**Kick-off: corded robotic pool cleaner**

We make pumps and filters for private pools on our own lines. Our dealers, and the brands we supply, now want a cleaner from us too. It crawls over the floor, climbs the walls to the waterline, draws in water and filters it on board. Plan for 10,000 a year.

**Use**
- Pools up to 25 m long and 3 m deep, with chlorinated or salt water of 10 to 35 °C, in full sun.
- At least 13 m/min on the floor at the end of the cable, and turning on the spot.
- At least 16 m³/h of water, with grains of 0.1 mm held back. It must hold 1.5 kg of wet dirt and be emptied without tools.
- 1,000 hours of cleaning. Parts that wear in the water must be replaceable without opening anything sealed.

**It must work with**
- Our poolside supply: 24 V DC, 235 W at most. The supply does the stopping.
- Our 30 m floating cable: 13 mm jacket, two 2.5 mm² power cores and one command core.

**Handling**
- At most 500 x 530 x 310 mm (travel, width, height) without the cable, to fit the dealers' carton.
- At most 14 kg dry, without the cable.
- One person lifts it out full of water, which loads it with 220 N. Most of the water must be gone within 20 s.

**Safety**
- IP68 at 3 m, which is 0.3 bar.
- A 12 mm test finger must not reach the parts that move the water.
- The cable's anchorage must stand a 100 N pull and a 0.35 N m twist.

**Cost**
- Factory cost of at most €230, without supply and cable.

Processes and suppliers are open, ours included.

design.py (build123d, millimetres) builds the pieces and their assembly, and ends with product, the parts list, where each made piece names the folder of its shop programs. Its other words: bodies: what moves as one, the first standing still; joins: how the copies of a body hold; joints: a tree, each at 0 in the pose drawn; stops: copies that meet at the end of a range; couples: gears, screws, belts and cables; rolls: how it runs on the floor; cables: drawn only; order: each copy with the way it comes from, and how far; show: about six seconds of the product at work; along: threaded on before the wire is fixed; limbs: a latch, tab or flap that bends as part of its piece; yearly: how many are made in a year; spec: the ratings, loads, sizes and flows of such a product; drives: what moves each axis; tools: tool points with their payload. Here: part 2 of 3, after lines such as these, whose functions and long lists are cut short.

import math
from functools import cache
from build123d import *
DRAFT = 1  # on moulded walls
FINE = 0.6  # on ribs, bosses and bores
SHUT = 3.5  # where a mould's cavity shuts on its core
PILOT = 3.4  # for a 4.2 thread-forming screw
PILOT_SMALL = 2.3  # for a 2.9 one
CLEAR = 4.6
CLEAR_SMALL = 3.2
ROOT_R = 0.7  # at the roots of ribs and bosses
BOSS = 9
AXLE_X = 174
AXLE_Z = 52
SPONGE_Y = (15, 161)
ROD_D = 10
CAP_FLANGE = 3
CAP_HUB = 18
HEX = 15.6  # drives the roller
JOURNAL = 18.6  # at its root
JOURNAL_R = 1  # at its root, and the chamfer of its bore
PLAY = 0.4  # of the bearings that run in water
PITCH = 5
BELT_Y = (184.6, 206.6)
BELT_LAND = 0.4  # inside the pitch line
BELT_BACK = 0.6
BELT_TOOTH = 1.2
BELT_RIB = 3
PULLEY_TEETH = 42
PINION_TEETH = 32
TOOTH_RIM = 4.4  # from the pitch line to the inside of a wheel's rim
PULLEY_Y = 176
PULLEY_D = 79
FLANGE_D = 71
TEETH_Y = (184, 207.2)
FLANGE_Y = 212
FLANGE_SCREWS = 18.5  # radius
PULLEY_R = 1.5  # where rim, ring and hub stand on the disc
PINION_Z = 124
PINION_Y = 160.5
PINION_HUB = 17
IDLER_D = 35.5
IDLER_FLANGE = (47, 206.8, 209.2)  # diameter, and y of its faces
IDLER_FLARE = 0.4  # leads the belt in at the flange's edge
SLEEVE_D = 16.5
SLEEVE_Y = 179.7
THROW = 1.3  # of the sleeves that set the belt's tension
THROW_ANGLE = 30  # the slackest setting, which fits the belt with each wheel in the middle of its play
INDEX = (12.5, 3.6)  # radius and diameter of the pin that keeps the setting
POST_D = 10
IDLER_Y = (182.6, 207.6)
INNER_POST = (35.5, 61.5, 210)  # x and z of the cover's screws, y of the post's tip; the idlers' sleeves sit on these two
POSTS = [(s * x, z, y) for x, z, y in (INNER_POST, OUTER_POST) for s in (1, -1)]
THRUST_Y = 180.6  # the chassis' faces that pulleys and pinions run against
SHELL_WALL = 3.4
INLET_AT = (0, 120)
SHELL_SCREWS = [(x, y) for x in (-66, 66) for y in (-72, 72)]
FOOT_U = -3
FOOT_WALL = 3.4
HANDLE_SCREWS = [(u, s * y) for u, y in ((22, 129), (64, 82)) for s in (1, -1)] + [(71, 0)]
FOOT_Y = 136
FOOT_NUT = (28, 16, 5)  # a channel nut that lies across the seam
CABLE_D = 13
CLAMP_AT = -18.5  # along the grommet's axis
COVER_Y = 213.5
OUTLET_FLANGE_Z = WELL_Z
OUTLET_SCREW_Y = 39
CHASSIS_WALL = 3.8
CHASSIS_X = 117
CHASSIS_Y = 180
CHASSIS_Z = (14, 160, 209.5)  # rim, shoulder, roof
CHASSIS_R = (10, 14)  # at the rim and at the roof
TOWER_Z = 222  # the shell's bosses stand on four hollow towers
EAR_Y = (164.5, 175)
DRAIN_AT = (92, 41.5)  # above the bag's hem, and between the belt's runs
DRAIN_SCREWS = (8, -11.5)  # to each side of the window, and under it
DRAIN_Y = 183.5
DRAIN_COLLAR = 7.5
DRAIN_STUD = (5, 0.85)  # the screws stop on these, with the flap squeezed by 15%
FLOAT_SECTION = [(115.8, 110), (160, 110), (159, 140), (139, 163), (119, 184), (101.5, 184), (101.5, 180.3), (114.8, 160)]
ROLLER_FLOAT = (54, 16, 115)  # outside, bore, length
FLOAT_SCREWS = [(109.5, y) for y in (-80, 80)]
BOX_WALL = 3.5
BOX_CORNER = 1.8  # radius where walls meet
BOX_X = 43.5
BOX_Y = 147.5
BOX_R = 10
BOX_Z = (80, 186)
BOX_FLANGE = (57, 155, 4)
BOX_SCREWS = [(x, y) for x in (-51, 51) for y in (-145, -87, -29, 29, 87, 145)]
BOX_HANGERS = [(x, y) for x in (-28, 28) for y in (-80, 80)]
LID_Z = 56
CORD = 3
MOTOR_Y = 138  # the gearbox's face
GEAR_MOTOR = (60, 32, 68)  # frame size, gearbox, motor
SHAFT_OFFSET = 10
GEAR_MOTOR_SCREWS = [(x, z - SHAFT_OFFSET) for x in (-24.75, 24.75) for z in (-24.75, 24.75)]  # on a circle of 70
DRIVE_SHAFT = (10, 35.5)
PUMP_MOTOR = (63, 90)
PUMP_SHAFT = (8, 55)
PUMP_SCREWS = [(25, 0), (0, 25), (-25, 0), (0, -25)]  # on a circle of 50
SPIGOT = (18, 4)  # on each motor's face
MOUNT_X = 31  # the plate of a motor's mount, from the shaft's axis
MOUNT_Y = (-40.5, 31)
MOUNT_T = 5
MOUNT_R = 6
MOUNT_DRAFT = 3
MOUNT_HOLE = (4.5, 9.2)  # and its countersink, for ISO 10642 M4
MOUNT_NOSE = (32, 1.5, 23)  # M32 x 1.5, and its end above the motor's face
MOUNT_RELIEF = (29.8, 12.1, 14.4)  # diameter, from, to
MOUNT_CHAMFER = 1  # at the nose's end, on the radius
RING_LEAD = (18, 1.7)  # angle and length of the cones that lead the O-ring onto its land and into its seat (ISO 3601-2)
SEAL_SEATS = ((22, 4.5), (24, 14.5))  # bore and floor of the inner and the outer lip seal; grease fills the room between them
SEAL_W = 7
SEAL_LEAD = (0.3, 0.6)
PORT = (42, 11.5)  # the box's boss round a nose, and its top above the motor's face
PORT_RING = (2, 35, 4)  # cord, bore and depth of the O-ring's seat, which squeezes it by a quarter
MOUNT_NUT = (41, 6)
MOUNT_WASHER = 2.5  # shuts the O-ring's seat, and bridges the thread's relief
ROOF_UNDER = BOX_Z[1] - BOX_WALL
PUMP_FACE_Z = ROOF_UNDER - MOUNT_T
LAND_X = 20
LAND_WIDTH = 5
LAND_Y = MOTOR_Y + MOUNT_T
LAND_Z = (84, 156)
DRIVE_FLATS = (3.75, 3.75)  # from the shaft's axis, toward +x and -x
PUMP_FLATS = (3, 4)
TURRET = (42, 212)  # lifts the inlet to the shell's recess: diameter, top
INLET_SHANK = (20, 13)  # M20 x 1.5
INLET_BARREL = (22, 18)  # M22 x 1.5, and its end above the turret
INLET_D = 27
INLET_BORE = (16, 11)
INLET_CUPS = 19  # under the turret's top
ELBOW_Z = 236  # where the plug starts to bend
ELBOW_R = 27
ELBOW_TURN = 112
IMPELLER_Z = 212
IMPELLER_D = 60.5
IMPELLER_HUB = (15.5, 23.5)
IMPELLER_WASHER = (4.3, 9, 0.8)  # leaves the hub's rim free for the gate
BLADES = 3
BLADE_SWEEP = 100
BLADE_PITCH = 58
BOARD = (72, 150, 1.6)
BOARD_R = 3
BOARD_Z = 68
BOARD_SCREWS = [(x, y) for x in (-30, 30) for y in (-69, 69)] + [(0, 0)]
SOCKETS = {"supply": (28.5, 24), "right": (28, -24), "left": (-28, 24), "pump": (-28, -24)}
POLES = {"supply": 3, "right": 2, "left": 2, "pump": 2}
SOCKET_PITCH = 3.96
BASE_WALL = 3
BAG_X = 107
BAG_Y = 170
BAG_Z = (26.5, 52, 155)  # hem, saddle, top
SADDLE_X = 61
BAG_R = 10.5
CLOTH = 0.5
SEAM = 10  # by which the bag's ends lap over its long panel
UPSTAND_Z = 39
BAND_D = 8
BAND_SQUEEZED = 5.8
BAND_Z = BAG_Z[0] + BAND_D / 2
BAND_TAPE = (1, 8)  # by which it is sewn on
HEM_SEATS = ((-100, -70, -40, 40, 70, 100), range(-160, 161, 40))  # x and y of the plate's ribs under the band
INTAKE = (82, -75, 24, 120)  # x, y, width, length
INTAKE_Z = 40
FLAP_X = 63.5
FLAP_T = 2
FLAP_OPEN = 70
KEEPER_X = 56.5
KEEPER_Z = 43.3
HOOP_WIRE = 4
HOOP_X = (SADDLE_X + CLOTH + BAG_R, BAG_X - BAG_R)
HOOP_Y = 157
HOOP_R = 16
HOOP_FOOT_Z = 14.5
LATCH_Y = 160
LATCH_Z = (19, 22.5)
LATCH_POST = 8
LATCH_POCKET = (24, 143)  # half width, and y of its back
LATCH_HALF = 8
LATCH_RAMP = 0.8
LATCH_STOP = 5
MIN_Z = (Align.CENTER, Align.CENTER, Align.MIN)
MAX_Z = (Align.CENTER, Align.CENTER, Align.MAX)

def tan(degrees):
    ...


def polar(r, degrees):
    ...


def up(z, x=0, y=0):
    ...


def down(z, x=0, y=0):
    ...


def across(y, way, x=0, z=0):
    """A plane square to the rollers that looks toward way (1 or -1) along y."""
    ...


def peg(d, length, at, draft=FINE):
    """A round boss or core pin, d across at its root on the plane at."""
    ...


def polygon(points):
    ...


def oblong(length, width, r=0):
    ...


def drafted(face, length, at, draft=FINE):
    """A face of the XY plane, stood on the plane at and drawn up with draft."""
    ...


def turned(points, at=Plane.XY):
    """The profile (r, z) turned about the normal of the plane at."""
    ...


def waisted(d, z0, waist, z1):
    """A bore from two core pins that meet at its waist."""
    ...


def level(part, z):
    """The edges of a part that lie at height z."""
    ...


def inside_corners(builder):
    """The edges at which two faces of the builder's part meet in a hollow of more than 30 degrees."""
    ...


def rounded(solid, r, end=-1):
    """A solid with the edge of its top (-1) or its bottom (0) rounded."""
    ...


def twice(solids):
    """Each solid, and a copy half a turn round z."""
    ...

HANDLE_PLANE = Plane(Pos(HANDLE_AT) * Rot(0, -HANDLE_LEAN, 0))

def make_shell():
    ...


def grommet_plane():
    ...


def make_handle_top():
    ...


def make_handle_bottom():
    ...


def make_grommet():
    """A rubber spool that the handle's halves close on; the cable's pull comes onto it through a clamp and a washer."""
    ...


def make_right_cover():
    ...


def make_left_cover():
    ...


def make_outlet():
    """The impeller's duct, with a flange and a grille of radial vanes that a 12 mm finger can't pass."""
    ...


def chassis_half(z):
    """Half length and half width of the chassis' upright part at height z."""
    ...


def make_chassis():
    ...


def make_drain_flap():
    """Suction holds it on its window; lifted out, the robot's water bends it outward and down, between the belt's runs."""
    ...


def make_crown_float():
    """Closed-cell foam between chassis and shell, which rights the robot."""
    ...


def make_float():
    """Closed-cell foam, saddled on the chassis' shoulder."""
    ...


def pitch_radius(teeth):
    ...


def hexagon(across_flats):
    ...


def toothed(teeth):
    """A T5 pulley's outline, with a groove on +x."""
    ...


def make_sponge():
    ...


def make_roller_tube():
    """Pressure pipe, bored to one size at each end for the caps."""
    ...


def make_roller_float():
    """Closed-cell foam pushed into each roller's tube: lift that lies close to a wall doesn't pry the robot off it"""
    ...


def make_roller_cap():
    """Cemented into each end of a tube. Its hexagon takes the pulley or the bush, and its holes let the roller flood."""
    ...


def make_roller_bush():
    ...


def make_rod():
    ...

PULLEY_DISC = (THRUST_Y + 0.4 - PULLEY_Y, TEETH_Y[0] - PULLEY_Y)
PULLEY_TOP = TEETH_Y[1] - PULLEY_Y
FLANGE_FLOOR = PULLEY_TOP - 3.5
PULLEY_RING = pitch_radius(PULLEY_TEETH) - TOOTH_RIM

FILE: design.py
def make_pulley():
    """Inner flange, teeth, and a hub that runs in the chassis' ear and ends in the roller's hexagon."""
    (low, high), r = PULLEY_DISC, PULLEY_D / 2
    neck, end = EAR_Y[0] - PULLEY_Y, COVER_Y - 0.5 - PULLEY_Y
    tip = neck - CAP_HUB + 1
    ring = PULLEY_RING
    with BuildPart() as pulley:
        with BuildSketch(Plane.XZ) as profile:
            Polygon((0, neck), (JOURNAL / 2 - (low - neck) * tan(FINE), neck), (JOURNAL / 2, low), (r - 2.8, low), (r - 2.7, 0), (r - 0.2, 0), (r, high), (8.4, high), (8, end), (0, end), align=None)
            fillet(profile.vertices().filter_by(lambda v: v.X > r - 1), 1)
            for corner, radius in (((JOURNAL / 2, low), JOURNAL_R), ((r - 2.8, low), PULLEY_R), ((8.4, high), PULLEY_R)):
                fillet(profile.vertices().sort_by_distance((*corner, 0))[0], radius)
        revolve(axis=Axis.Z)
        add(drafted(hexagon(HEX - 0.04), neck - tip, down(neck)))
        add(drafted(toothed(PULLEY_TEETH), PULLEY_TOP - high, up(high)) - rounded(peg(2 * ring, PULLEY_TOP - high, down(PULLEY_TOP)), PULLEY_R, 0))
        for a in range(0, 360, 120):
            add(drafted(oblong(ring - 6.5, 2), FLANGE_FLOOR - high - 3, Plane((*polar(ring / 2 + 3.5, a), high), x_dir=(*polar(1, a), 0), z_dir=(0, 0, 1))))
            add(peg(6.8, FLANGE_FLOOR - high, up(high, FLANGE_SCREWS)).rotate(Axis.Z, a))
            fillet([e for e in inside_corners(pulley) if (e @ 0.5).Z > low + 1 and math.hypot((e @ 0.5).X, (e @ 0.5).Y) < ring + 0.1], ROOT_R)
        for at in [polar(FLANGE_SCREWS, a) for a in range(0, 360, 120)]:
            add([peg(PILOT_SMALL + 0.1, 8.5, down(FLANGE_FLOOR, *at)), peg(3.4, FLANGE_FLOOR - low - 10.5, up(low, *at))], mode=Mode.SUBTRACT)
        add(waisted(ROD_D + PLAY - 0.1, tip, high - 1, end), mode=Mode.SUBTRACT)
    return pulley.part


def make_pulley_flange():
    """Screwed on after the belt; its dish centres in the pulley."""
    r, dish, top = FLANGE_D / 2, PULLEY_RING - 0.15, FLANGE_Y - PULLEY_Y
    with BuildPart() as flange:
        with BuildSketch(Plane.XZ) as profile:
            Polygon((8.6, FLANGE_FLOOR), (dish - 0.2, FLANGE_FLOOR), (dish, PULLEY_TOP), (r, PULLEY_TOP), (r - 0.1, top), (r - 2.8, top), (r - 3, PULLEY_TOP + 2.5), (dish - 2.4, PULLEY_TOP + 2.5), (dish - 2.6, FLANGE_FLOOR + 2.5), (8.6, FLANGE_FLOOR + 2.5), align=None)
            fillet(profile.vertices().group_by(Axis.Y)[-1], 1)
        revolve(axis=Axis.Z)
        with Locations(up(FLANGE_FLOOR + 2.5)), PolarLocations(FLANGE_SCREWS, 3):
            Hole(CLEAR_SMALL / 2)
    return flange.part


def flatted(d, flats, play=0):
    """The section of a shaft with one flat or two."""
    with BuildSketch() as section:
        Circle((d + play) / 2)
        with Locations(*[(s * (flat + play / 2 + d / 2), 0) for s, flat in zip((1, -1), flats) if flat < d / 2]):
            Rectangle(d, d, mode=Mode.SUBTRACT)
    return section.face()


PINION_DISC = (THRUST_Y + 0.4 - PINION_Y, TEETH_Y[0] - PINION_Y)
PINION_SOCKET = MOTOR_Y + DRIVE_SHAFT[1] + 0.5 - PINION_Y


def make_pinion():
    """Its hub passes the chassis' wall to the two flats of the gear motor's shaft; its stub runs in the side cover"""
    (low, high), r = PINION_DISC, PINION_HUB / 2
    top, end = TEETH_Y[1] - PINION_Y, COVER_Y + 0.1 - PINION_Y
    pitch = pitch_radius(PINION_TEETH)
    with BuildPart() as pinion:
        with BuildSketch(Plane.XZ) as profile:
            Polygon((0, 0), (r - 0.8, 0), (r - low * tan(FINE), 0.6), (r, low), (pitch + 2, low), (pitch + 2, high), (r, high), (r - 0.33, end - 0.6), (r - 0.9, end), (0, end), align=None)
            for corner, radius in (((r, low), JOURNAL_R), ((r, high), PULLEY_R)):
                fillet(profile.vertices().sort_by_distance((*corner, 0))[0], radius)
        revolve(axis=Axis.Z)
        add(drafted(toothed(PINION_TEETH), top - high, up(high)) - rounded(peg(2 * (pitch - TOOTH_RIM), top - high, down(top)), PULLEY_R, 0))
        for a in range(0, 360, 90):
            add(drafted(oblong(pitch - TOOTH_RIM - r + 2, 2), top - high - 6, Plane((*polar((pitch - TOOTH_RIM + r) / 2, a), high), x_dir=(*polar(1, a), 0), z_dir=(0, 0, 1))))
        add(drafted(flatted(DRIVE_SHAFT[0], DRIVE_FLATS, 0.35), PINION_SOCKET, up(0)), mode=Mode.SUBTRACT)
        add(Solid.make_cone(DRIVE_SHAFT[0] / 2 + 0.6, DRIVE_FLATS[0], 1.6), mode=Mode.SUBTRACT)
        add(peg(DRIVE_SHAFT[0] + 1, end - PINION_SOCKET, down(end)), mode=Mode.SUBTRACT)
    return pinion.part


def make_idler():
    """A plain wheel on the belt's back. Its flange keeps the belt on the pinion, whose own flange is on the other side"""
    length, r, bore = IDLER_Y[1] - IDLER_Y[0], IDLER_D / 2, (SLEEVE_D + PLAY) / 2
    edge, (face, back) = IDLER_FLANGE[0] / 2, [y - sum(IDLER_Y) / 2 for y in IDLER_FLANGE[1:]]
    end, taper = 0.3 - length / 2, face * tan(FINE)
    hub = [(r - 2.6, 1.3), (bore + 2.7, 1.3), (bore + 2.5, length / 2), (bore + 0.6, length / 2), (bore + 0.15, length / 2 - 0.5)]
    rim = [(r - 2.4, end), (r - 0.7, end), (r - taper, end + 1.5), (r + taper, face), (r + BELT_RIB + 1, face), (edge, face + IDLER_FLARE), (edge - 0.05, back), (r - 2.4, back)]
    with BuildPart() as idler:
        with BuildSketch(Plane.XZ) as profile:
            Polygon(*hub, (bore, 0), *[(a, -b) for a, b in hub[::-1]], *rim, align=None)
            fillet(profile.vertices().sort_by_distance((r, face, 0))[0], ROOT_R)
        revolve(axis=Axis.Z)
    return idler.part


def sleeve_slot():
    return drafted(oblong(2.8, 2 * SLEEVE_D), 2.5, down(IDLER_Y[1] - SLEEVE_Y), SHUT)


def make_idler_sleeve():
    """An eccentric under each idler, keyed by one of six notches; the pair on a belt lengthens its path by up to 8.5, of which the wheels' play takes 3.5.
    With the belt on, it is drawn off its pin, turned by a forked key in the slot and pushed home"""
    length, middle = IDLER_Y[1] - SLEEVE_Y, sum(IDLER_Y) / 2 - SLEEVE_Y
    with BuildPart() as sleeve:
        Cylinder(INDEX[0] + 1, 2.5, align=MIN_Z)
        with PolarLocations(INDEX[0], 6):
            Cylinder(INDEX[1] / 2 + 0.15, 2.5, align=MIN_Z, mode=Mode.SUBTRACT)
        add(peg(SLEEVE_D + 2 * middle * tan(FINE), length, up(0, THROW)))
        add(peg(POST_D + 0.25 + 2 * middle * tan(FINE), length, up(0)), mode=Mode.SUBTRACT)
        chamfer(sleeve.faces().sort_by(Axis.Z)[0].inner_wires()[0].edges(), 0.4)
        add(sleeve_slot(), mode=Mode.SUBTRACT)
    return sleeve.part


@cache
def belt_wheels():
    """Clockwise from the rear pulley: each wheel's centre and pitch radius (negative on the belt's back), the heading and length at which the belt meets it, and its wrap."""
    x, z = [at + off for at, off in zip(INNER_POST, polar(THROW, THROW_ANGLE))]
    big, back = pitch_radius(PULLEY_TEETH), -(IDLER_D / 2 + BELT_BACK + BELT_RIB)
    wheels = [(-AXLE_X, AXLE_Z, big), (-x, z, back), (0, PINION_Z, pitch_radius(PINION_TEETH)), (x, z, back), (AXLE_X, AXLE_Z, big)]
    runs = []
    for a, b in zip(wheels, wheels[1:] + wheels[:1]):
        far = math.dist(a[:2], b[:2])
        runs.append((math.atan2(b[1] - a[1], b[0] - a[0]) + math.asin((b[2] - a[2]) / far), math.sqrt(far**2 - (b[2] - a[2]) ** 2)))
    out, s = [], 0
    for k, (x, z, r) in enumerate(wheels):
        wrap = (runs[k - 1][0] - runs[k][0]) * math.copysign(1, r) % (2 * math.pi) * abs(r)
        out.append((x, z, r, runs[k - 1][0], s, wrap))
        s += wrap + runs[k][1]
    return out, s, s / round(s / PITCH)


def belt_point(s, h):
    """The point that lies s along the belt and h outside its pitch line."""
    wheels, length, _ = belt_wheels()
    x, z, r, heading, start, wrap = [w for w in wheels if w[4] <= s % length][-1]
    on = min(s % length - start, wrap)
    heading, run = heading - on / r, s % length - start - on
    return x - (r + h) * math.sin(heading) + run * math.cos(heading), z + (r + h) * math.cos(heading) + run * math.sin(heading)


def groove_angle(k):
    """Where a tooth of the belt lies on wheel k, from +x toward +z."""
    wheels, _, step = belt_wheels()
    _, _, r, heading, start, wrap = wheels[k]
    return math.degrees(heading - (round((start + wrap / 2) / step) * step - start) / r) + 90


def make_belt():
    """An endless T5 belt of 224 teeth with aramid cords, and a cross rib on its back at every second tooth."""
    _, length, step = belt_wheels()
    land, crest = -BELT_LAND, BELT_BACK + BELT_RIB
    teeth = [(-1.3, land), (-0.85, land - BELT_TOOTH), (0.85, land - BELT_TOOTH), (1.3, land)]
    ribs = [(-2.1, BELT_BACK), (-1.5, crest), (1.5, crest), (2.1, BELT_BACK)]
    with BuildPart() as belt:
        with BuildSketch():
            for form, every, mode in ((ribs, 2, Mode.ADD), (teeth, 1, Mode.SUBTRACT)):
                Polygon(*[belt_point(k * step + u, h) for k in range(0, round(length / step), every) for u, h in form][::-1], align=None, mode=mode)
        extrude(amount=BELT_Y[1] - BELT_Y[0])
    return belt.part


# ---------------------------------------------------------------- motor unit


def box_room():
    """The room in the box and in its turret, less the ribs that keep the motors' mounts from turning."""
    key = MOUNT_X + 1.5
    with BuildPart() as room:
        add(rounded(drafted(oblong(2 * (BOX_X - BOX_WALL), 2 * (BOX_Y - BOX_WALL), BOX_R - BOX_WALL), ROOF_UNDER - BOX_Z[0], up(BOX_Z[0])), BOX_CORNER))
        add(rounded(peg(TURRET[0] - 2 * BOX_WALL, TURRET[1] - BOX_Z[1], up(ROOF_UNDER, *INLET_AT)), BOX_CORNER))
        for x in (key, -key):
            add(twice([drafted(oblong(2.6, 6), 38, down(ROOF_UNDER, x, LAND_Y - 1.5))]), mode=Mode.SUBTRACT)
            add(drafted(oblong(2.6, 24), MOUNT_T - 1, down(ROOF_UNDER, x)), mode=Mode.SUBTRACT)
    return room.part


def port(at):
    """The boss round a mount's nose, and its bore with the O-ring's seat; at is the motor's face."""
    (outside, top), (_, seat, depth), r = PORT, PORT_RING, MOUNT_NOSE[0] / 2 + 0.05
    boss, (angle, lead) = peg(outside, top - MOUNT_T - 1.5, at.offset(MOUNT_T + 1.5)), RING_LEAD
    return boss, turned([(0, MOUNT_T - 1), (r, MOUNT_T - 1), (r + 0.05, top - depth), (seat / 2, top - depth), (seat / 2 + 0.03, top - lead), (seat / 2 + 0.03 + lead * tan(angle), top), (0, top)], at)


def mount_plan():
    low, high = MOUNT_Y
    return Pos(0, (low + high) / 2) * oblong(2 * MOUNT_X, high - low, MOUNT_R)


def mount_bore():
    """The radii and heights of the mount's bore, from the nose's end: two seats for seals, and the pilot for the motor's spigot."""
    (inner, low), (outer, high), (wide, deep), end = *SEAL_SEATS, SEAL_LEAD, MOUNT_NOSE[2]
    return [(outer / 2 + wide, end), (outer / 2, end - deep), (outer / 2, high), (inner / 2 + wide, high), (inner / 2, high - deep), (inner / 2, low), (SPIGOT[0] / 2, low), (SPIGOT[0] / 2, 0.5), (SPIGOT[0] / 2 + 0.5, 0)]


def make_motor_mount():
    """Screwed to a motor's face on the dry side. Its nose passes the box's wall, holds the shaft's seals and leads the motor's heat into the water."""
    (d, _, end), (neck, low, high), c, (angle, lead) = MOUNT_NOSE, MOUNT_RELIEF, MOUNT_CHAMFER, RING_LEAD
    with BuildPart() as mount:
        add(drafted(mount_plan(), MOUNT_T, up(0), MOUNT_DRAFT))
        with BuildSketch(Plane.XZ):
            Polygon((0, MOUNT_T), (d / 2, MOUNT_T), (d / 2, low - lead), (d / 2 - lead * tan(angle), low), (neck / 2, low), (neck / 2, high), (d / 2, high), (d / 2, end - c / tan(angle)), (d / 2 - c, end), (0, end), align=None)
        revolve(axis=Axis.Z)
        with BuildSketch(Plane.XZ):
            Polygon((0, end), *mount_bore(), (0, 0), align=None)
        revolve(axis=Axis.Z, mode=Mode.SUBTRACT)
        with Locations(up(MOUNT_T)), Locations(*GEAR_MOTOR_SCREWS, *PUMP_SCREWS):
            CounterSinkHole(MOUNT_HOLE[0] / 2, MOUNT_HOLE[1] / 2, counter_sink_angle=90)
    return mount.part


def motor_plane(side, y=MOTOR_Y):
    """On a drive's axis, looking outward, with its y upward."""
    return Plane((0, side * y, PINION_Z), x_dir=(-side, 0, 0), z_dir=(0, side, 0))


def gearbox_lands():
    """Two ribs that seat the left gearbox's mount, as they are moulded."""
    return [drafted(oblong(LAND_WIDTH, 2.4), ROOF_UNDER + 1 - LAND_Z[0], up(LAND_Z[0], x, LAND_Y + 1), -FINE) for x in (LAND_X, -LAND_X)]


def make_motor_box():
    """The sealed housing of all three motors, open below. No screw pierces it."""
    (rim, roof), (fx, fy, thick) = BOX_Z, BOX_FLANGE
    hang = CHASSIS_Z[2] - CHASSIS_WALL - roof
    ports = [port(at) for at in (up(PUMP_FACE_Z), motor_plane(1), motor_plane(-1))]
    with BuildPart() as box:
        add(drafted(oblong(2 * BOX_X, 2 * BOX_Y, BOX_R), roof - rim, up(rim)))
        fillet(box.faces().sort_by(Axis.Z)[-1].edges(), 3)
        add(drafted(oblong(2 * fx, 2 * fy, 8), thick, up(rim), 1))
        add(peg(TURRET[0], TURRET[1] - roof, up(roof, *INLET_AT)))
        add([boss for boss, _ in ports])
        fillet(inside_corners(box), BOX_CORNER)
        for x, y in [p for p in BOX_SCREWS if p[0] > 0]:
            add(twice([peg(BOSS + 0.4, 18, up(rim, x, y)), drafted(oblong(10, 2.4), 16, up(rim, BOX_X + 0.5, math.copysign(min(abs(y), BOX_Y - 4), y)))]))
        for x in (1, -1):  # ribs against the water's pressure
            for y in (-112, -56, 0, 56, 112):
                with BuildPart(mode=Mode.ADD):
                    add(drafted(oblong(16, 2.9), roof - rim - 8, up(rim + 2, x * (BOX_X + 4), y)))
                    split(bisect_by=Plane((x * (fx - 3), 0, rim), z_dir=(-x, 0, -0.1)))
        add([peg(BOSS + 0.4, hang, up(roof, x, y)) for x, y in BOX_HANGERS])
        fillet(inside_corners(box), ROOT_R)
        add(box_room(), mode=Mode.SUBTRACT)
        add(twice(gearbox_lands()))
        with Locations((0, 0, rim)):  # the lands are milled flat
            Box(2 * (LAND_X + LAND_WIDTH), 2 * LAND_Y, LAND_Z[1] - rim, align=MIN_Z, mode=Mode.SUBTRACT)
        add([bore for _, bore in ports], mode=Mode.SUBTRACT)
        add(peg(INLET_SHANK[0] + 0.3, BOX_WALL, down(TURRET[1], *INLET_AT)), mode=Mode.SUBTRACT)
        add([peg(PILOT + 0.15, 15.5, up(rim, x, y)) for x, y in BOX_SCREWS], mode=Mode.SUBTRACT)
        add([peg(PILOT + 0.2, hang, down(roof + hang, x, y)) for x, y in BOX_HANGERS], mode=Mode.SUBTRACT)
    return box.part


LID_FLANGE = 4.5
GROOVE = (3.9, 2.35)  # squeezes the cord by 22%
GROOVE_R = 0.6  # ISO 3601-2


def cord_path(more=0):
    return oblong(2 * (BOX_X - 1 + more), 2 * (BOX_Y - 1 + more), BOX_R - 1 + more)


def make_motor_lid():
    """A tray that carries the board, with the cord's groove and a lip that enters the box."""
    rim, (fx, fy, _) = BOX_Z[0], BOX_FLANGE
    with BuildPart() as lid:
        add(drafted(oblong(2 * fx, 2 * fy, 8), LID_FLANGE, down(rim), 1))
        add(drafted(cord_path(-1), rim - LID_Z, down(rim), 1))
        fillet(inside_corners(lid), BOX_CORNER)
        fillet(lid.faces().sort_by(Axis.Z)[0].edges(), BOX_CORNER + BOX_WALL)
        add(drafted(cord_path(-2.8), 3, up(rim), 5))
        add(rounded(drafted(cord_path(-4.6), rim + 3 - LID_Z - BOX_WALL, down(rim + 3), 1), BOX_CORNER, 0), mode=Mode.SUBTRACT)
        with BuildSketch(down(rim)):
            add(cord_path(GROOVE[0] / 2))
            add(cord_path(-GROOVE[0] / 2), mode=Mode.SUBTRACT)
        extrude(amount=GROOVE[1], mode=Mode.SUBTRACT)
        fillet(level(lid, rim - GROOVE[1]), GROOVE_R)
        add([drafted(oblong(2 * BOX_X - 9, 2.2), 2.5, up(LID_Z + BOX_WALL, 0, y)) for y in (-112, -45, 45, 112)])
        add([peg(6.6, BOARD_Z - LID_Z - BOX_WALL, up(LID_Z + BOX_WALL, x, y)) for x, y in BOARD_SCREWS])
        add([peg(PILOT_SMALL + 0.1, BOARD_Z - LID_Z - BOX_WALL + 0.5, down(BOARD_Z, x, y)) for x, y in BOARD_SCREWS], mode=Mode.SUBTRACT)
        add([peg(CLEAR, LID_FLANGE, down(rim, x, y)) for x, y in BOX_SCREWS], mode=Mode.SUBTRACT)
    return lid.part


def make_lid_seal():
    path = cord_path().outer_wire()
    with BuildPart() as seal:
        with BuildSketch(Plane(path @ 0, z_dir=path % 0)):
            Circle(CORD / 2)
        sweep(path=path)
    return seal.part


def make_impeller():
    """An axial impeller with helical blades, on the flat of the pump's shaft."""
    d, high = IMPELLER_HUB
    shaft_end = PUMP_FACE_Z + PUMP_SHAFT[1] - IMPELLER_Z
    with BuildPart() as impeller:
        add(peg(d, high, up(0)) - under_blades())  # each face of the hub is drafted toward the half that forms it
        add([peg(d, high, down(high)) & sector for sector in under_blades()])
        add([blade(k, -1.2, 1.2, d / 2 - 1, IMPELLER_D / 2) for k in range(BLADES)])
        add(drafted(flatted(PUMP_SHAFT[0], PUMP_FLATS, 0.1 + 2 * shaft_end * tan(FINE)), shaft_end, up(0)), mode=Mode.SUBTRACT)
        add(Solid.make_cone(PUMP_SHAFT[0] / 2 + 0.6, PUMP_FLATS[0], 1.6), mode=Mode.SUBTRACT)
        Cylinder(2.25, 2 * high, mode=Mode.SUBTRACT)
    return impeller.part


def under_blades():
    return [blade(k, -25, 0, IMPELLER_HUB[0] / 2 - 1.5, IMPELLER_D / 2 + 8, 25 * tan(SHUT)) for k in range(BLADES)]


def blade(k, below, above, root, tip, flare=0):
    """Blade k: a radial section, carried along the helix. Both its ends lean, and its underside reaches out by flare."""
    sections = []
    for i in range(9):
        a = BLADE_SWEEP * i / 8
        z, turn, lean = 3.5 + a * BLADE_PITCH / 360, 360 * k / BLADES - a, (i / 4 - 1) * tan(SHUT)
        sections.append(Wire.make_polygon([(r, lean * dz, z + dz) for r, dz in ((root, below), (tip + flare, below), (tip, above), (root, above))]).rotate(Axis.Z, turn))
    return Solid.make_loft(sections)


def pole_places(poles):
    return [(k - (poles - 1) / 2) * SOCKET_PITCH for k in range(poles)]


def socket_pins():
    return [(x + dx, y) for name, (x, y) in SOCKETS.items() for dx in pole_places(POLES[name])]


def make_control_board():
    with BuildPart() as board:
        with BuildSketch():
            RectangleRounded(*BOARD[:2], BOARD_R)
            with Locations(*BOARD_SCREWS):
                Circle(CLEAR_SMALL / 2, mode=Mode.SUBTRACT)
            with Locations(*socket_pins()):
                Circle(0.85, mode=Mode.SUBTRACT)
        extrude(amount=BOARD[2])
    return board.part


# ---------------------------------------------------------------- base plate and filter

CRADLE_Y = [INTAKE[1] + s * (INTAKE[3] / 2 + 5.3) for s in (1, -1)]
FLAP_Z = INTAKE_Z + FLAP_T / 2
LATCH_ROOF = LATCH_Z[1] + 0.5  # leaves room for the wave spring


def intake_bore():
    x, y, width, length = INTAKE
    return drafted(oblong(width, length, 3), INTAKE_Z - CHASSIS_Z[0] + BASE_WALL, down(INTAKE_Z, x, y), -1)


def latch_pocket():
    half, back = LATCH_POCKET
    return rounded(drafted(oblong(2 * half, 70, 4), LATCH_ROOF - CHASSIS_Z[0] + BASE_WALL, down(LATCH_ROOF, 0, back + 35), -SHUT), BASE_WALL / 2)


def make_base_plate():
    """Closes the chassis from below: an upstand for the bag's hem, two raised intakes, sockets for the hoops and pockets for the latches."""
    floor, (x, y, width, length) = CHASSIS_Z[0], INTAKE
    half, back = LATCH_POCKET
    inner_x, inner_y = [v - CHASSIS_WALL - 0.4 for v in chassis_half(floor)]
    lean = polar(1, FLAP_OPEN)
    heel = (FLAP_X + FLAP_T / 2 * lean[1] - 3 * lean[0], FLAP_Z - FLAP_T / 2 * lean[0] - 3 * lean[1])
    collar = drafted(oblong(width + 5, length + 5, 5.5), INTAKE_Z - floor, down(INTAKE_Z, x, y), -1)
    hood = rounded(drafted(oblong(2 * (half + BASE_WALL), 60, 4 + BASE_WALL), LATCH_ROOF + BASE_WALL - floor, down(LATCH_ROOF + BASE_WALL, 0, back - BASE_WALL + 30), -SHUT), 1.5 * BASE_WALL)
    hood = hood.split(Plane((0, inner_y, floor), z_dir=(0, -1, -tan(DRAFT))))
    adds = [peg(BOSS, 11, up(LATCH_ROOF, 0, LATCH_Y))]
    holes = [intake_bore(), latch_pocket()]
    for cy in CRADLE_Y:
        adds += [drafted(oblong(11, 3.4), KEEPER_Z - floor, up(floor, FLAP_X - 1, cy)), peg(BOSS, KEEPER_Z - floor, up(floor, KEEPER_X, cy))]
        holes += [peg(PILOT + 0.2, KEEPER_Z - floor, down(KEEPER_Z, KEEPER_X, cy)), drafted(Face(Wire.make_circle(2.2)) + Pos(0, 1.5) * oblong(4.4, 3), 4, across(cy + 2, -1, FLAP_X, FLAP_Z), 0)]
    stop = drafted(polygon([heel, (heel[0] - (heel[1] - floor) / tan(FLAP_OPEN), floor), (x - width / 2 - 1, floor), (x - width / 2 - 1, heel[1])]), 4, across(y + 2, -1), 0)
    stop &= drafted(oblong(60, 2.8), 30, up(floor, FLAP_X, y))
    for hx in HOOP_X:
        for hy in (HOOP_Y, -HOOP_Y):
            adds.append(peg(BOSS + 0.4, 22, up(floor, hx, hy)))
            holes.append(turned([(0, HOOP_FOOT_Z), (HOOP_WIRE / 2 + 0.06, HOOP_FOOT_Z), (HOOP_WIRE / 2 + 0.28, floor + 21.4), (HOOP_WIRE / 2 + 0.8, floor + 22), (0, floor + 22)], up(0, hx, hy)))
    seat = BAG_Z[0] - floor  # ribs that carry the hem's band, and guide the plate in the chassis
    adds += [drafted(oblong(inner_x - BAG_X + 1, 2.2), seat, up(floor, (inner_x + BAG_X - 1) / 2, gy), 1) for gy in HEM_SEATS[1]]
    adds += [drafted(oblong(2.2, inner_y - BAG_Y + 1), seat, up(floor, gx, (inner_y + BAG_Y - 1) / 2), 1) for gx in HEM_SEATS[0]]
    adds += [drafted(oblong(2, 2 * BAG_Y - 3), 7, up(floor, 40)), drafted(oblong(BAG_X + 38, 2), 7, up(floor, (BAG_X - 41) / 2, 60))]  # stiffening ribs
    with BuildPart() as plate:
        add(drafted(oblong(2 * CHASSIS_X, 2 * CHASSIS_Y, CHASSIS_R[0]), BASE_WALL, down(floor), 10))
        add(drafted(oblong(2 * BAG_X + 0.3, 2 * BAG_Y + 0.3, 1.5) - oblong(2 * BAG_X - 5.7, 2 * BAG_Y - 5.7, 2), UPSTAND_Z - floor, up(floor)))
        add(twice([collar, hood]))
        fillet(inside_corners(plate), BASE_WALL / 2)
        add(twice(adds))
        fillet(inside_corners(plate), ROOT_R)
        add(twice([stop]))
        add(twice(holes), mode=Mode.SUBTRACT)
        add(twice([peg(LATCH_POST, LATCH_ROOF - LATCH_Z[0], down(LATCH_ROOF, 0, LATCH_Y)), peg(LATCH_STOP, LATCH_ROOF - LATCH_Z[0], down(LATCH_ROOF, LATCH_HALF + LATCH_STOP / 2, LATCH_Y - LATCH_HALF - LATCH_STOP / 2))]))
        add(twice([peg(PILOT + 0.1, 13, up(LATCH_Z[0], 0, LATCH_Y))]), mode=Mode.SUBTRACT)
    return plate.part

def make_intake_flap():
    """Lifts with the flow and, being denser than water, sinks shut; its tail meets a rib of the plate."""
    x, _, width, length = INTAKE
    reach, half = x + width / 2 + 3.5 - FLAP_X, length / 2 + 3.2
    with BuildPart() as flap:
        with BuildSketch(up(-FLAP_T / 2)) as plan:
            Rectangle(reach, 2 * half, align=(Align.MIN, Align.CENTER))
            fillet(plan.vertices().group_by(Axis.X)[-1], 5)
            RectangleRounded(16, 12, 2)
        extrude(amount=FLAP_T)
        Cylinder(2, 2 * half + 10, rotation=(90, 0, 0))
        chamfer(flap.faces().filter_by(Axis.Y).filter_by(lambda f: abs(f.center().Y) > half + 1).edges(), 0.4)
    return flap.part


def make_latch():
    """A quarter-turn button; its tongue lies on the sill of a window in the chassis."""
    thick = LATCH_Z[1] - LATCH_Z[0]
    with BuildPart() as latch:
        plan = oblong(2 * LATCH_HALF, 36, 4)
        add(drafted(plan, thick - LATCH_RAMP, up(LATCH_RAMP, 0, 3)))
        add(drafted(plan, LATCH_RAMP, down(LATCH_RAMP, 0, 3), 60))  # rides up onto the sill
        Cylinder(LATCH_POST / 2 + 0.15, 2 * thick, mode=Mode.SUBTRACT)
        add([drafted(oblong(3, 6, 1), 6, down(0, 0, y), 1) for y in (-10.5, 10.5)])  # finger grips
    return latch.part


def make_bag_hoop():
    top = BAG_Z[2] - HOOP_WIRE / 2
    with BuildPart() as hoop:
        with BuildLine(Plane.YZ) as path:
            FilletPolyline((-HOOP_Y, HOOP_FOOT_Z), (-HOOP_Y, top), (HOOP_Y, top), (HOOP_Y, HOOP_FOOT_Z), radius=HOOP_R)
        with BuildSketch(up(HOOP_FOOT_Z, 0, -HOOP_Y)):
            Circle(HOOP_WIRE / 2)
        sweep(path=path.wire())
    return hoop.part


def bag_profile(out=0):
    """The bag's side view: two lobes with a saddle for the motor box; out beyond the cloth's inner face."""
    hem, saddle, top = BAG_Z
    half = [(BAG_X + out, hem), (BAG_X + out, top + out), (SADDLE_X + CLOTH - out, top + out), (SADDLE_X + CLOTH - out, saddle + out)]
    with BuildSketch() as profile:
        Polygon(*half, *[(-x, z) for x, z in half[::-1]], align=None)
        fillet(profile.vertices().group_by(Axis.Y)[-1], BAG_R + out)
        fillet(profile.vertices().group_by(Axis.Y)[1], BAG_R + CLOTH - out)
    return profile.face()


def make_bag_cloth():
    """The long panel of 70 micron polyester."""
    with BuildPart() as cloth:
        with BuildSketch(Plane.XZ):
            add(bag_profile(CLOTH))
            add(bag_profile(), mode=Mode.SUBTRACT)
        extrude(amount=BAG_Y, both=True)
    return cloth.part


def make_bag_end():
    """Its rim is the seam's allowance: it laps over the long panel, and is sewn through."""
    with BuildPart() as end:
        extrude(bag_profile(2 * CLOTH), amount=CLOTH)
        with BuildSketch():
            add(bag_profile(2 * CLOTH))
            add(bag_profile(CLOTH), mode=Mode.SUBTRACT)
        extrude(amount=-SEAM)
    return end.part


def make_hem_band():
    """Sponge piping, sewn to the bag's mouth by its tape, and drawn squeezed. The chassis' wall flattens it by 30% all round, and so presses the cloth on the upstand."""
    r, (thick, high) = BAND_SQUEEZED / 2, BAND_TAPE
    x, y = BAG_X + CLOTH + r - 0.1, BAG_Y + CLOTH + r - 0.1
    with BuildPart() as band:
        with BuildSketch(Plane.XZ):
            with Locations((x, 0)):
                RectangleRounded(BAND_SQUEEZED, BAND_D, 2)
            with Locations((x - r + 0.1, 0)):
                Rectangle(thick, high, align=(Align.MIN, Align.MIN))
        sweep(path=oblong(2 * x, 2 * y, r + 0.2).outer_wire())
    return band.part


# ---------------------------------------------------------------- bought parts


def make_screw(d, length, head, high, pointed=True):
    """A pan head screw with its cross recess, or a button head screw with its hexagon socket."""
    tip = [(0.1 * d, -length), (d / 2, 0.8 * d - length)] if pointed else [(0.38 * d, -length), (d / 2, 0.12 * d - length)]
    with BuildPart() as screw:
        with BuildSketch(Plane.XZ) as profile:
            Polygon((0, -length), *tip, (d / 2, 0), (head / 2, 0), (head / 2, high), (0, high), align=None)
            fillet(profile.vertices().group_by(Axis.Y)[-1].sort_by(Axis.X)[-1], 0.55 * high)
        revolve(axis=Axis.Z)
        with BuildSketch(down(high)):
            if pointed:
                Rectangle(0.5 * head, 0.12 * head)
                Rectangle(0.12 * head, 0.5 * head)
            else:
                RegularPolygon(0.3 * d, 6, major_radius=False)
        extrude(amount=0.55 * high, mode=Mode.SUBTRACT)
    return screw.part


def make_collar_screw():
    with BuildPart() as screw:
        add(make_screw(2.9, 6.5, 5.5, 2.35))
        Cylinder(DRAIN_COLLAR / 2, 0.6, align=MIN_Z)
    return screw.part


def make_ring(bore, outside, thick):
    with BuildPart() as ring:
        with BuildSketch():
            Circle(outside / 2)
            Circle(bore / 2, mode=Mode.SUBTRACT)
        extrude(amount=thick)
    return ring.part


def make_nut(d, across_flats, thick):
    with BuildPart() as nut:
        extrude(hexagon(across_flats), amount=thick)
        Cylinder(d / 2, 2 * thick, mode=Mode.SUBTRACT)
    return nut.part


def make_countersunk_screw(d, length):
    """ISO 10642, with its origin on top of the head."""
    head = 2.24 * d
    with BuildPart() as screw:
        with BuildSketch(Plane.XZ):
            Polygon((0, -length), (0.38 * d, -length), (d / 2, 0.12 * d - length), (d / 2, (d - head) / 2), (head / 2, 0), (0, 0), align=None)
        revolve(axis=Axis.Z)
        extrude(hexagon(2.5), amount=-1.8, mode=Mode.SUBTRACT)
    return screw.part


def make_foot_nut():
    length, width, thick = FOOT_NUT
    with BuildPart() as nut:
        with BuildSketch():
            RectangleRounded(length, width, 1)
            Circle(3, mode=Mode.SUBTRACT)
        extrude(amount=thick)
    return nut.part


def make_port_ring():
    """Drawn round, in the middle of the gap that it seals."""
    cord, seat, _ = PORT_RING
    with BuildPart() as ring:
        Torus((MOUNT_NOSE[0] + seat) / 4, cord / 2)
    return ring.part


def make_lip_seal(shaft, seat):
    """A rotary shaft seal; its sprung lip faces the water at +z. As sold, it is 0.2 over the bore and 0.4 under the shaft."""
    r, h, w = shaft / 2 - 0.2, (seat - shaft) / 2 + 0.3, SEAL_W
    form = [(0.93, 0), (1, 0.1), (1, 0.9), (0.93, 1), (0.76, 1), (0.72, 0.95), (0.72, 0.28), (0.36, 0.28), (0.32, 0.42), (0.46, 0.6), (0.46, 0.88), (0.36, 0.95), (0.23, 0.95), (0, 0.72), (0.2, 0.28), (0.22, 0)]
    with BuildPart() as seal:
        with BuildSketch(Plane.XZ):
            Polygon(*[(r + a * h, b * w) for a, b in form], align=None)
        revolve(axis=Axis.Z)
    return seal.part


TAPPED = 10  # depth of the motors' M4 holes


def make_gear_motor():
    """A 60 mm spur gearhead on its DC motor; the shaft stands above the middle."""
    size, gears, can = GEAR_MOTOR
    with BuildPart() as motor:
        with BuildSketch(down(0, 0, -SHAFT_OFFSET)):
            RectangleRounded(size, size, 4)
        extrude(amount=gears + 7)
        with Locations((0, -SHAFT_OFFSET, -gears)):
            Cylinder(size / 2 - 0.5, can, align=MAX_Z)
        fillet(motor.edges().group_by(Axis.Z)[0], 3)
        with BuildSketch(down(gears, 0, -SHAFT_OFFSET)):  # joint of gearhead and motor flange
            Rectangle(size + 1, size + 1)
            RectangleRounded(size - 1, size - 1, 4, mode=Mode.SUBTRACT)
        extrude(amount=0.6, mode=Mode.SUBTRACT)
        with Locations(*[(x, size / 2 - SHAFT_OFFSET + 1, 8 - gears - can) for x in (-4, 4)]):
            Box(0.8, 8, 4.8)  # terminals
        with Locations(*GEAR_MOTOR_SCREWS):
            Hole(2, TAPPED)
        Cylinder(SPIGOT[0] / 2 - 0.02, SPIGOT[1], align=MIN_Z)
        Cylinder(DRIVE_SHAFT[0] / 2 + 0.1, 40, mode=Mode.SUBTRACT)
    return motor.part


def motor_shaft(shaft, flats, flat_length, tap=0):
    d, length = shaft
    with BuildPart() as part:
        with Locations((0, 0, -20)):
            Cylinder(d / 2, length + 20, align=MIN_Z)
        chamfer(part.edges().group_by(Axis.Z)[-1], 0.6)
        with Locations(*[(s * (flat + d / 2), 0, length) for s, flat in zip((1, -1), flats) if flat < d / 2]):
            Box(d, d, 2 * flat_length, mode=Mode.SUBTRACT)
        if tap:
            with Locations((0, 0, length)):
                Hole(tap / 2, 3 * tap)
    return part.part


def make_gear_motor_shaft():
    return motor_shaft(DRIVE_SHAFT, DRIVE_FLATS, MOTOR_Y + DRIVE_SHAFT[1] - PINION_Y)


def make_pump_shaft():
    return motor_shaft(PUMP_SHAFT, PUMP_FLATS, PUMP_FACE_Z + PUMP_SHAFT[1] - IMPELLER_Z + 1, 4)


PUMP_TAGS = [(SOCKETS["pump"][0] + s * SOCKET_PITCH / 2, SOCKETS["pump"][1]) for s in (1, -1)]
PUMP_TAG_Z = -23


def make_pump_motor():
    d, length = PUMP_MOTOR
    with BuildPart() as motor:
        Cylinder(d / 2, length, align=MAX_Z)
        chamfer(motor.edges().filter_by(GeomType.CIRCLE), 1)
        with BuildSketch(down(10), down(length - 22)):  # joints of the end shields
            Circle(d / 2 + 1)
            Circle(d / 2 - 0.5, mode=Mode.SUBTRACT)
        extrude(amount=0.6, mode=Mode.SUBTRACT)
        with Locations((SOCKETS["pump"][0] + 2, SOCKETS["pump"][1] + 2, PUMP_TAG_Z - 5)):
            Box(12, 10, 10, align=MAX_Z)  # terminal block
        with Locations(*[(x, y, PUMP_TAG_Z) for x, y in PUMP_TAGS]):
            Box(0.8, 4.8, 5, align=MAX_Z)
        with Locations(*PUMP_SCREWS):
            Hole(2, TAPPED)
        Cylinder(SPIGOT[0] / 2 - 0.02, SPIGOT[1], align=MIN_Z)
        Cylinder(PUMP_SHAFT[0] / 2 + 0.1, 40, mode=Mode.SUBTRACT)
    return motor.part


def make_inlet():
    """A sealed panel connector, standing on its ring at z = 0. Its three pins are not drawn"""
    (shank, thread), (barrel, top), (bore, depth) = INLET_SHANK, INLET_BARREL, INLET_BORE
    with BuildPart() as inlet:
        with BuildSketch(Plane.XZ):
            Polygon((0, -thread), (shank / 2 - 0.7, -thread), (shank / 2, 0.7 - thread), (shank / 2, 1), (INLET_D / 2, 1), (INLET_D / 2, 4), (barrel / 2, 4), (barrel / 2, top - 0.7), (barrel / 2 - 0.7, top), (bore / 2, top), (bore / 2, top - depth), (0, top - depth), align=None)
        revolve(axis=Axis.Z)
        with Locations(*[(x, 0, -thread) for x in pole_places(3)]):
            Cylinder(1.5, INLET_CUPS - thread, align=MAX_Z)  # solder cups
    return inlet.part


def make_cable_clamp():
    """A stepless ear clamp, pinched shut on the cable's jacket."""
    with BuildPart() as clamp:
        Cylinder(CABLE_D / 2 + 0.6, 7, align=MIN_Z)
        with Locations((CABLE_D / 2 + 1.5, 0, 0)):
            Box(4, 6, 7, align=MIN_Z)
        Cylinder(CABLE_D / 2, 7, align=MIN_Z, mode=Mode.SUBTRACT)
    return clamp.part


INLET_TOP = TURRET[1] + INLET_BARREL[1]


def elbow_end():
    """Where the cable leaves its plug, and its heading."""
    c, s = polar(1, ELBOW_TURN)
    return Vector(INLET_AT[0] + ELBOW_R * (1 - c), INLET_AT[1], ELBOW_Z + ELBOW_R * s), Vector(s, 0, c)


def make_cable_plug():
    """A ribbed elbow, moulded on the cable's end."""
    (bore, depth), r = INLET_BORE, CABLE_D / 2 + 1.3
    hinge = Axis((INLET_AT[0] + ELBOW_R, INLET_AT[1], ELBOW_Z), (0, 1, 0))
    nose = [(0, -depth), (bore / 2 - 0.6, -depth), (bore / 2 - 0.05, 0.6 - depth), (bore / 2 - 0.05, 0), (10, 0), (10, 2), (r, 2), (r, ELBOW_Z - INLET_TOP), (0, ELBOW_Z - INLET_TOP)]
    with BuildPart() as plug:
        add(turned(nose, up(INLET_TOP, *INLET_AT)))
        with BuildSketch(up(ELBOW_Z, *INLET_AT)):
            Circle(r)
        revolve(axis=hinge, revolution_arc=ELBOW_TURN)
        for a in range(12, 80, 16):
            add(turned([(0, -2), (r - 1, -2), (r + 1.6, -1.5), (r + 1.6, 1.5), (r - 1, 2), (0, 2)], up(ELBOW_Z, *INLET_AT)).rotate(hinge, a))
    return plug.part


def make_plug_collar():
    """The plug's fluted ring nut, with the inlet's end at z = 0."""
    r, barrel, neck, low = INLET_D / 2, INLET_BARREL[0] / 2, CABLE_D / 2 + 1.4, -INLET_BORE[1]
    with BuildPart() as collar:
        with BuildSketch(Plane.XZ):
            Polygon((barrel, low), (r, low), (r, 3), (r - 1, 4), (neck, 4), (neck, 2), (barrel, 2), align=None)
        revolve(axis=Axis.Z)
        with PolarLocations(r + 1.2, 12):
            Cylinder(2, 30, mode=Mode.SUBTRACT)
    return collar.part


PLUG_TOP = 16.5


def make_socket(poles=2):
    """A JST VH header, 10 A, with its locking wall."""
    width = poles * SOCKET_PITCH
    with BuildPart() as socket:
        Box(width, 8.5, 3.2, align=MIN_Z)
        with Locations((0, 3.6, 0)):
            Box(width - 2.3, 1.3, 9.4, align=MIN_Z)
        with Locations(*[(x, 0, -3.7) for x in pole_places(poles)]):
            Box(1.14, 1.14, 14.6, align=MIN_Z)
    return socket.part


def make_plug(poles=2):
    with BuildPart() as plug:
        with Locations((0, -0.3, 3.2)):
            Box(poles * SOCKET_PITCH, 6.5, PLUG_TOP - 3.2, align=MIN_Z)
        with Locations((0, 4.85, 5)):
            Box(4, 1.2, 10, align=MIN_Z)  # latch
        with Locations((0, 3.6, 11)):
            Box(4, 2, 2, align=MIN_Z)
        with Locations(*[(x, 0, 3.2) for x in pole_places(poles)]):
            Box(1.1, 1.1, 8, align=MIN_Z, mode=Mode.SUBTRACT)
    return plug.part


# ---------------------------------------------------------------- places

SIDES = {"right": -1, "left": 1}
CORNERS = {f"{end} {name}": (k, side) for end, k in (("front", 4), ("rear", 0)) for name, side in SIDES.items()}  # k: its wheel of the belt
IDLERS = {f"{end} {name} idler": (k, side) for end, k in (("front", 3), ("rear", 1)) for name, side in SIDES.items()}
HALF_TURNS = [Location(), Rot(0, 0, 180)]
FLIP = Rot(180, 0, 0)
HANDLE = HANDLE_PLANE.location
ROOF_Z = CHASSIS_Z[2]
BOARD_TOP = BOARD_Z + BOARD[2]


def wheel(k, side, y):
    """On the axis of the belt's wheel k, looking outward, turned to mesh with the belt."""
    x, z = belt_wheels()[0][k][:2]
    return across(side * y, side, x, z).location * Rot(0, 0, -side * groove_angle(k))


def at_sleeve(k, side):
    """On an idler's post, looking outward, with its x along the throw."""
    end, (c, s) = k - 2, polar(1, THROW_ANGLE)
    return Plane((end * INNER_POST[0], side * SLEEVE_Y, INNER_POST[1]), x_dir=(end * c, 0, s), z_dir=(0, side, 0)).location


def at_rollers(y, turn=Location()):
    return [wheel(k, side, y) * turn for k, side in CORNERS.values()]


def at_drives(y):
    return [motor_plane(side, y).location for side in SIDES.values()]


def at_mounts(z):
    """So far out from the faces of the right and the left gear motor, and of the pump motor."""
    return at_drives(MOTOR_Y + z) + [Pos(0, 0, PUMP_FACE_Z + z)]


def at_drains(y):
    return [motor_plane(side, y).location * Pos(s * DRAIN_AT[0], DRAIN_AT[1] - PINION_Z) for side in SIDES.values() for s in (1, -1)]


def at_feet(u):
    return [HANDLE * Pos(u, y, 0) * Rot(0, -90, 0) for y in (FOOT_Y, -FOOT_Y)]


def at_keepers(z):
    return [turn * Pos(KEEPER_X, y, z) for turn in HALF_TURNS for y in CRADLE_Y]


def at_latches(z):
    return [turn * Pos(0, LATCH_Y, z) for turn in HALF_TURNS]


def at_floats(z):
    return [turn * Pos(x, y, z) for turn in HALF_TURNS for x, y in FLOAT_SCREWS]


if __name__ == "__main__":
    sponge, tube, cap, bush, rod = make_sponge(), make_roller_tube(), make_roller_cap(), make_roller_bush(), make_rod()
    pulley, flange, pinion, idler, sleeve, belt = make_pulley(), make_pulley_flange(), make_pinion(), make_idler(), make_idler_sleeve(), make_belt()
    gear_motor, gear_shaft, socket, plug = make_gear_motor(), make_gear_motor_shaft(), make_socket(), make_plug()
    drain_flap, foam_float, intake_flap, latch, hoop, bag_end = make_drain_flap(), make_float(), make_intake_flap(), make_latch(), make_bag_hoop(), make_bag_end()
    roller_float, mount, port_ring = make_roller_float(), make_motor_mount(), make_port_ring()
    mount_washer, mount_nut = make_ring(MOUNT_NOSE[0] + 0.2, PORT[0], MOUNT_WASHER), make_nut(MOUNT_NOSE[0], *MOUNT_NUT)
    drive_seal, outer_drive_seal = [make_lip_seal(DRIVE_SHAFT[0], seat) for seat, _ in SEAL_SEATS]
    pump_seal, outer_pump_seal = [make_lip_seal(PUMP_SHAFT[0], seat) for seat, _ in SEAL_SEATS]
    long_screw, short_screw = make_screw(4.2, 16, 8, 3.4), make_screw(4.2, 13, 8, 3.4)
    small_screw, collar_screw = make_screw(2.9, 9.5, 5.5, 2.4), make_collar_screw()
    motor_screw, foot_bolt = make_countersunk_screw(4, 12), make_screw(6, 20, 10.5, 3.3, False)
    wide_washer, float_washer, foot_washer = make_ring(4.3, 12, 1), make_ring(4.3, 20, 1), make_ring(6.4, 18, 1.6)
    wave_spring, foot_nut = make_ring(8.4, 16, 0.5), make_foot_nut()  # the spring's waves are not drawn
    float_top, impeller_top = FLOAT_SECTION[4][1], IMPELLER_Z + IMPELLER_HUB[1]

    assembly = Compound(children=[
        Pos() * make_chassis(),  # Chassis-1
        Pos() * make_shell(),  # Shell-1
        *[Pos(x, y, TOWER_Z - CHASSIS_WALL) * FLIP * long_screw for x, y in SHELL_SCREWS],  # Shell screw
        HANDLE * make_handle_top(),  # Handle top-1
        HANDLE * make_handle_bottom(),  # Handle bottom-1
        *[HANDLE * Pos(u, y, -3) * FLIP * small_screw for u, y in HANDLE_SCREWS],  # Handle screw
        HANDLE * grommet_plane().location * make_grommet(),  # Grommet-1
        HANDLE * grommet_plane().location * Pos(0, 0, -11.5) * make_ring(13, 24, 2.5),  # Cable washer-1
        HANDLE * grommet_plane().location * Pos(0, 0, CLAMP_AT) * make_cable_clamp(),  # Cable clamp-1
        *[place * FLIP * foot_nut for place in at_feet(FOOT_U + FOOT_WALL + 0.1)],  # Foot nut
        *[place * foot_washer for place in at_feet(FOOT_U - SHELL_WALL)],  # Foot washer
        *[place * foot_bolt for place in at_feet(FOOT_U - SHELL_WALL - 1.6)],  # Foot bolt
        Pos() * make_outlet(),  # Outlet-1
        *[Pos(0, s * OUTLET_SCREW_Y, OUTLET_FLANGE_Z + 3) * small_screw for s in (1, -1)],  # Outlet screw
        Pos() * make_right_cover(),  # Right cover-1
        Pos() * make_left_cover(),  # Left cover-1
        *[across(side * (tip + 3), side, x, z).location * long_screw for side in SIDES.values() for x, z, tip in POSTS],  # Cover screw
        *[place * drain_flap for place in at_drains(DRAIN_Y)],  # Drain flap
        *[place * Pos(s * DRAIN_SCREWS[0], DRAIN_SCREWS[1]) * collar_screw for place in at_drains(DRAIN_Y + DRAIN_STUD[1]) for s in (1, -1)],  # Drain screw
        *[turn * foam_float for turn in HALF_TURNS],  # Float
        Pos() * make_crown_float(),  # Crown float-1
        *[place * float_washer for place in at_floats(float_top)],  # Float washer
        *[place * short_screw for place in at_floats(float_top + 1)],  # Float screw
        *[across(0, 1, x, AXLE_Z).location * rod for x in (AXLE_X, -AXLE_X)],  # Rod
        *[place * sponge for place in at_rollers(SPONGE_Y[0])],  # Sponge
        *[place * tube for place in at_rollers(SPONGE_Y[0])],  # Roller tube
        *[place * roller_float for place in at_rollers((sum(SPONGE_Y) - ROLLER_FLOAT[2]) / 2)],  # Roller float
        *[place * cap for place in at_rollers(SPONGE_Y[0] - CAP_FLANGE) + at_rollers(SPONGE_Y[1] + CAP_FLANGE, FLIP)],  # Roller cap
        *[place * bush for place in at_rollers(SPONGE_Y[0] - CAP_FLANGE)],  # Roller bush
        *[place * pulley for place in at_rollers(PULLEY_Y)],  # Pulley
        *[place * flange for place in at_rollers(PULLEY_Y)],  # Pulley flange
        *[place * Pos(*polar(FLANGE_SCREWS, a), FLANGE_FLOOR + 2.5) * small_screw for place in at_rollers(PULLEY_Y) for a in (0, 120, 240)],  # Flange screw
        *[wheel(2, side, PINION_Y) * pinion for side in SIDES.values()],  # Pinion
        *[at_sleeve(k, side) * sleeve for k, side in IDLERS.values()],  # Idler sleeve
        *[wheel(k, side, sum(IDLER_Y) / 2) * idler for k, side in IDLERS.values()],  # Idler
        *[across(y, -1).location * belt for y in (-BELT_Y[0], BELT_Y[1])],  # Belt
        Pos() * make_motor_box(),  # Motor box-1
        *[Pos(x, y, ROOF_Z) * long_screw for x, y in BOX_HANGERS],  # Hanger screw
        *[place * gear_motor for place in at_drives(MOTOR_Y)],  # Gear motor
        *[wheel(2, side, MOTOR_Y) * gear_shaft for side in SIDES.values()],  # Gear motor shaft
        Pos(0, 0, PUMP_FACE_Z) * make_pump_motor(),  # Pump motor-1
        Pos(0, 0, PUMP_FACE_Z) * make_pump_shaft(),  # Pump motor shaft-1
        *[place * mount for place in at_mounts(0)],  # Motor mount
        *[place * Pos(p) * motor_screw for place, holes in zip(at_mounts(MOUNT_T - 0.12), (GEAR_MOTOR_SCREWS, GEAR_MOTOR_SCREWS, PUMP_SCREWS)) for p in holes],  # Motor screw
        *[place * drive_seal for place in at_drives(MOTOR_Y + SEAL_SEATS[0][1])],  # Drive seal
        *[place * outer_drive_seal for place in at_drives(MOTOR_Y + SEAL_SEATS[1][1])],  # Outer drive seal
        Pos(0, 0, PUMP_FACE_Z + SEAL_SEATS[0][1]) * pump_seal,  # Pump seal-1
        Pos(0, 0, PUMP_FACE_Z + SEAL_SEATS[1][1]) * outer_pump_seal,  # Outer pump seal-1
        *[place * port_ring for place in at_mounts(PORT[1] - PORT_RING[2] + PORT_RING[0] / 2)],  # Port ring
        *[place * mount_washer for place in at_mounts(PORT[1])],  # Mount washer
        *[place * mount_nut for place in at_mounts(PORT[1] + MOUNT_WASHER)],  # Mount nut
        Pos(0, 0, IMPELLER_Z) * make_impeller(),  # Impeller-1
        Pos(0, 0, impeller_top) * make_ring(*IMPELLER_WASHER),  # Impeller washer-1
        Pos(0, 0, impeller_top + IMPELLER_WASHER[2]) * make_screw(4, 12, 7.6, 2.2, False),  # Impeller screw-1
        Pos(*INLET_AT, TURRET[1]) * make_ring(INLET_SHANK[0] + 0.2, INLET_D, 1),  # Inlet ring-1
        Pos(*INLET_AT, TURRET[1]) * make_inlet(),  # Inlet-1
        Pos(*INLET_AT, TURRET[1] - BOX_WALL - 6) * make_nut(INLET_SHANK[0], 24, 6),  # Inlet nut-1
        Pos() * make_cable_plug(),  # Cable plug-1
        Pos(*INLET_AT, INLET_TOP) * make_plug_collar(),  # Plug collar-1
        Pos() * make_motor_lid(),  # Motor lid-1
        Pos(0, 0, BOX_Z[0] - GROOVE[1] / 2) * make_lid_seal(),  # Lid seal-1
        *[Pos(x, y, BOX_Z[0] - LID_FLANGE) * FLIP * long_screw for x, y in BOX_SCREWS],  # Lid screw
        Pos(0, 0, BOARD_Z) * make_control_board(),  # Control board-1
        *[Pos(x, y, BOARD_TOP) * small_screw for x, y in BOARD_SCREWS],  # Board screw
        *[Pos(*SOCKETS[name], BOARD_TOP) * socket for name in (*SIDES, "pump")],  # Socket
        *[Pos(*SOCKETS[name], BOARD_TOP) * plug for name in (*SIDES, "pump")],  # Plug
        Pos(*SOCKETS["supply"], BOARD_TOP) * make_socket(POLES["supply"]),  # Supply socket-1
        Pos(*SOCKETS["supply"], BOARD_TOP) * make_plug(POLES["supply"]),  # Supply plug-1
        Pos() * make_base_plate(),  # Base plate-1
        *[turn * Pos(FLAP_X, INTAKE[1], FLAP_Z) * intake_flap for turn in HALF_TURNS],  # Intake flap
        *[place * wide_washer for place in at_keepers(KEEPER_Z)],  # Keeper washer
        *[place * short_screw for place in at_keepers(KEEPER_Z + 1)],  # Keeper screw
        *[place * wave_spring for place in at_latches(LATCH_Z[1])],  # Wave spring
        *[place * latch for place in at_latches(LATCH_Z[0])],  # Latch
        *[place * wide_washer for place in at_latches(LATCH_Z[0] - 1)],  # Latch washer
        *[place * FLIP * short_screw for place in at_latches(LATCH_Z[0] - 1)],  # Latch screw
        *[Pos(s * x, 0, 0) * hoop for s in (1, -1) for x in HOOP_X],  # Bag hoop
        Pos() * make_bag_cloth(),  # Bag cloth-1
        *[turn * across(-BAG_Y, -1).location * bag_end for turn in HALF_TURNS],  # Bag end
        Pos(0, 0, BAND_Z) * make_hem_band(),  # Hem band-1
    ])


# ---------------------------------------------------------------- product


def made(name, material, finish, **more):
    return {name: {"folder": name.lower().replace(" ", "_"), "material": material, "finish": finish, **more}}


def stainless(bought, *names):
    return {name: {"bought": bought, "material": "stainless steel 316", "finish": "stainless steel"} for name in names}


def copies(name, *numbers):
    return [f"{name}-{n}" for n in numbers]


def tapped(d, pitch, places, z, depth):
    return [{"male": False, "d": d, "pitch": pitch, "from": [x, y, z], "to": [x, y, z - depth]} for x, y in places]


def male(d, tip, root):
    return {"male": True, "d": d, "pitch": 1.5, "from": [0, 0, root], "to": [0, 0, tip]}


def put(names, way=None, travel=30):
    return {"put": names, **({"from": list(way), "travel": travel} if way else {})}


def lead(d, colour, *points):
    return {"d": d, "finish": f"{colour} rubber", "through": [["chassis", [round(v, 2) for v in at], [round(v, 3) for v in way]] for at, way in points]}


def slack_loop(x0, x1, side):
    """A loop over a gear motor, which lets the lid down far enough to reach the plugs."""
    return [((x0, side * 62, 175), (0, side, 0)), (((x0 + x1) / 2, side * 82, 164), DOWN), ((x1, side * 62, 153), (0, -side, 0))]


BLUE, WHITE = "#35ace8 plastic", "#ececec plastic"
UP, DOWN = (0, 0, 1), (0, 0, -1)
ALONG_LEGS, OFF_SEAM = tuple(HANDLE_PLANE.x_dir), tuple(HANDLE_PLANE.z_dir)
GEAR_MOTOR_NAME = "DC spur gear motor, 60 mm frame, 24 V 25 W 1.6 A, 40:1, 67 rpm, 2.4 N m, long hard-chromed and polished shaft with two flats"
PUMP_MOTOR_NAME = "brushless DC motor, 63 x 90, 24 V 100 W, 2900 rpm, 0.33 N m, two leads, built-in driver for 18 to 30 V with speed control, 5.5 A input limit and thermal cut-out, hard-chromed and polished shaft"
PLUG_NAME = "IP68 elbow plug with ring nut M22 x 1.5, 3 poles, 15 A, moulded on a 13 mm cable"
RUBBER = {"material": "rubber NBR", "finish": "black rubber"}

pieces = {
    **made("Chassis", "ABS", "#2b2b2b plastic"),
    **made("Shell", "ASA", "#e2e2e2 plastic"),
    **made("Handle top", "ASA", BLUE),
    **made("Handle bottom", "ASA", BLUE),
    **made("Grommet", "rubber EPDM", "black rubber"),
    **made("Outlet", "ABS", "black plastic"),
    **made("Right cover", "ASA", BLUE),
    **made("Left cover", "ASA", BLUE),
    **made("Drain flap", "rubber EPDM", "black rubber"),
    **made("Float", "foam", "white foam"),
    **made("Crown float", "foam", "white foam"),
    **made("Rod", "stainless steel 316", "stainless steel"),
    **made("Sponge", "foam", "#4b4b49 foam"),  # open-cell PVA, which soaks; the floats are closed-cell
    **made("Roller tube", "PVC", "dark grey plastic"),
    **made("Roller float", "foam", "white foam"),
    **made("Roller cap", "PVC", "#2b2b2b plastic"),
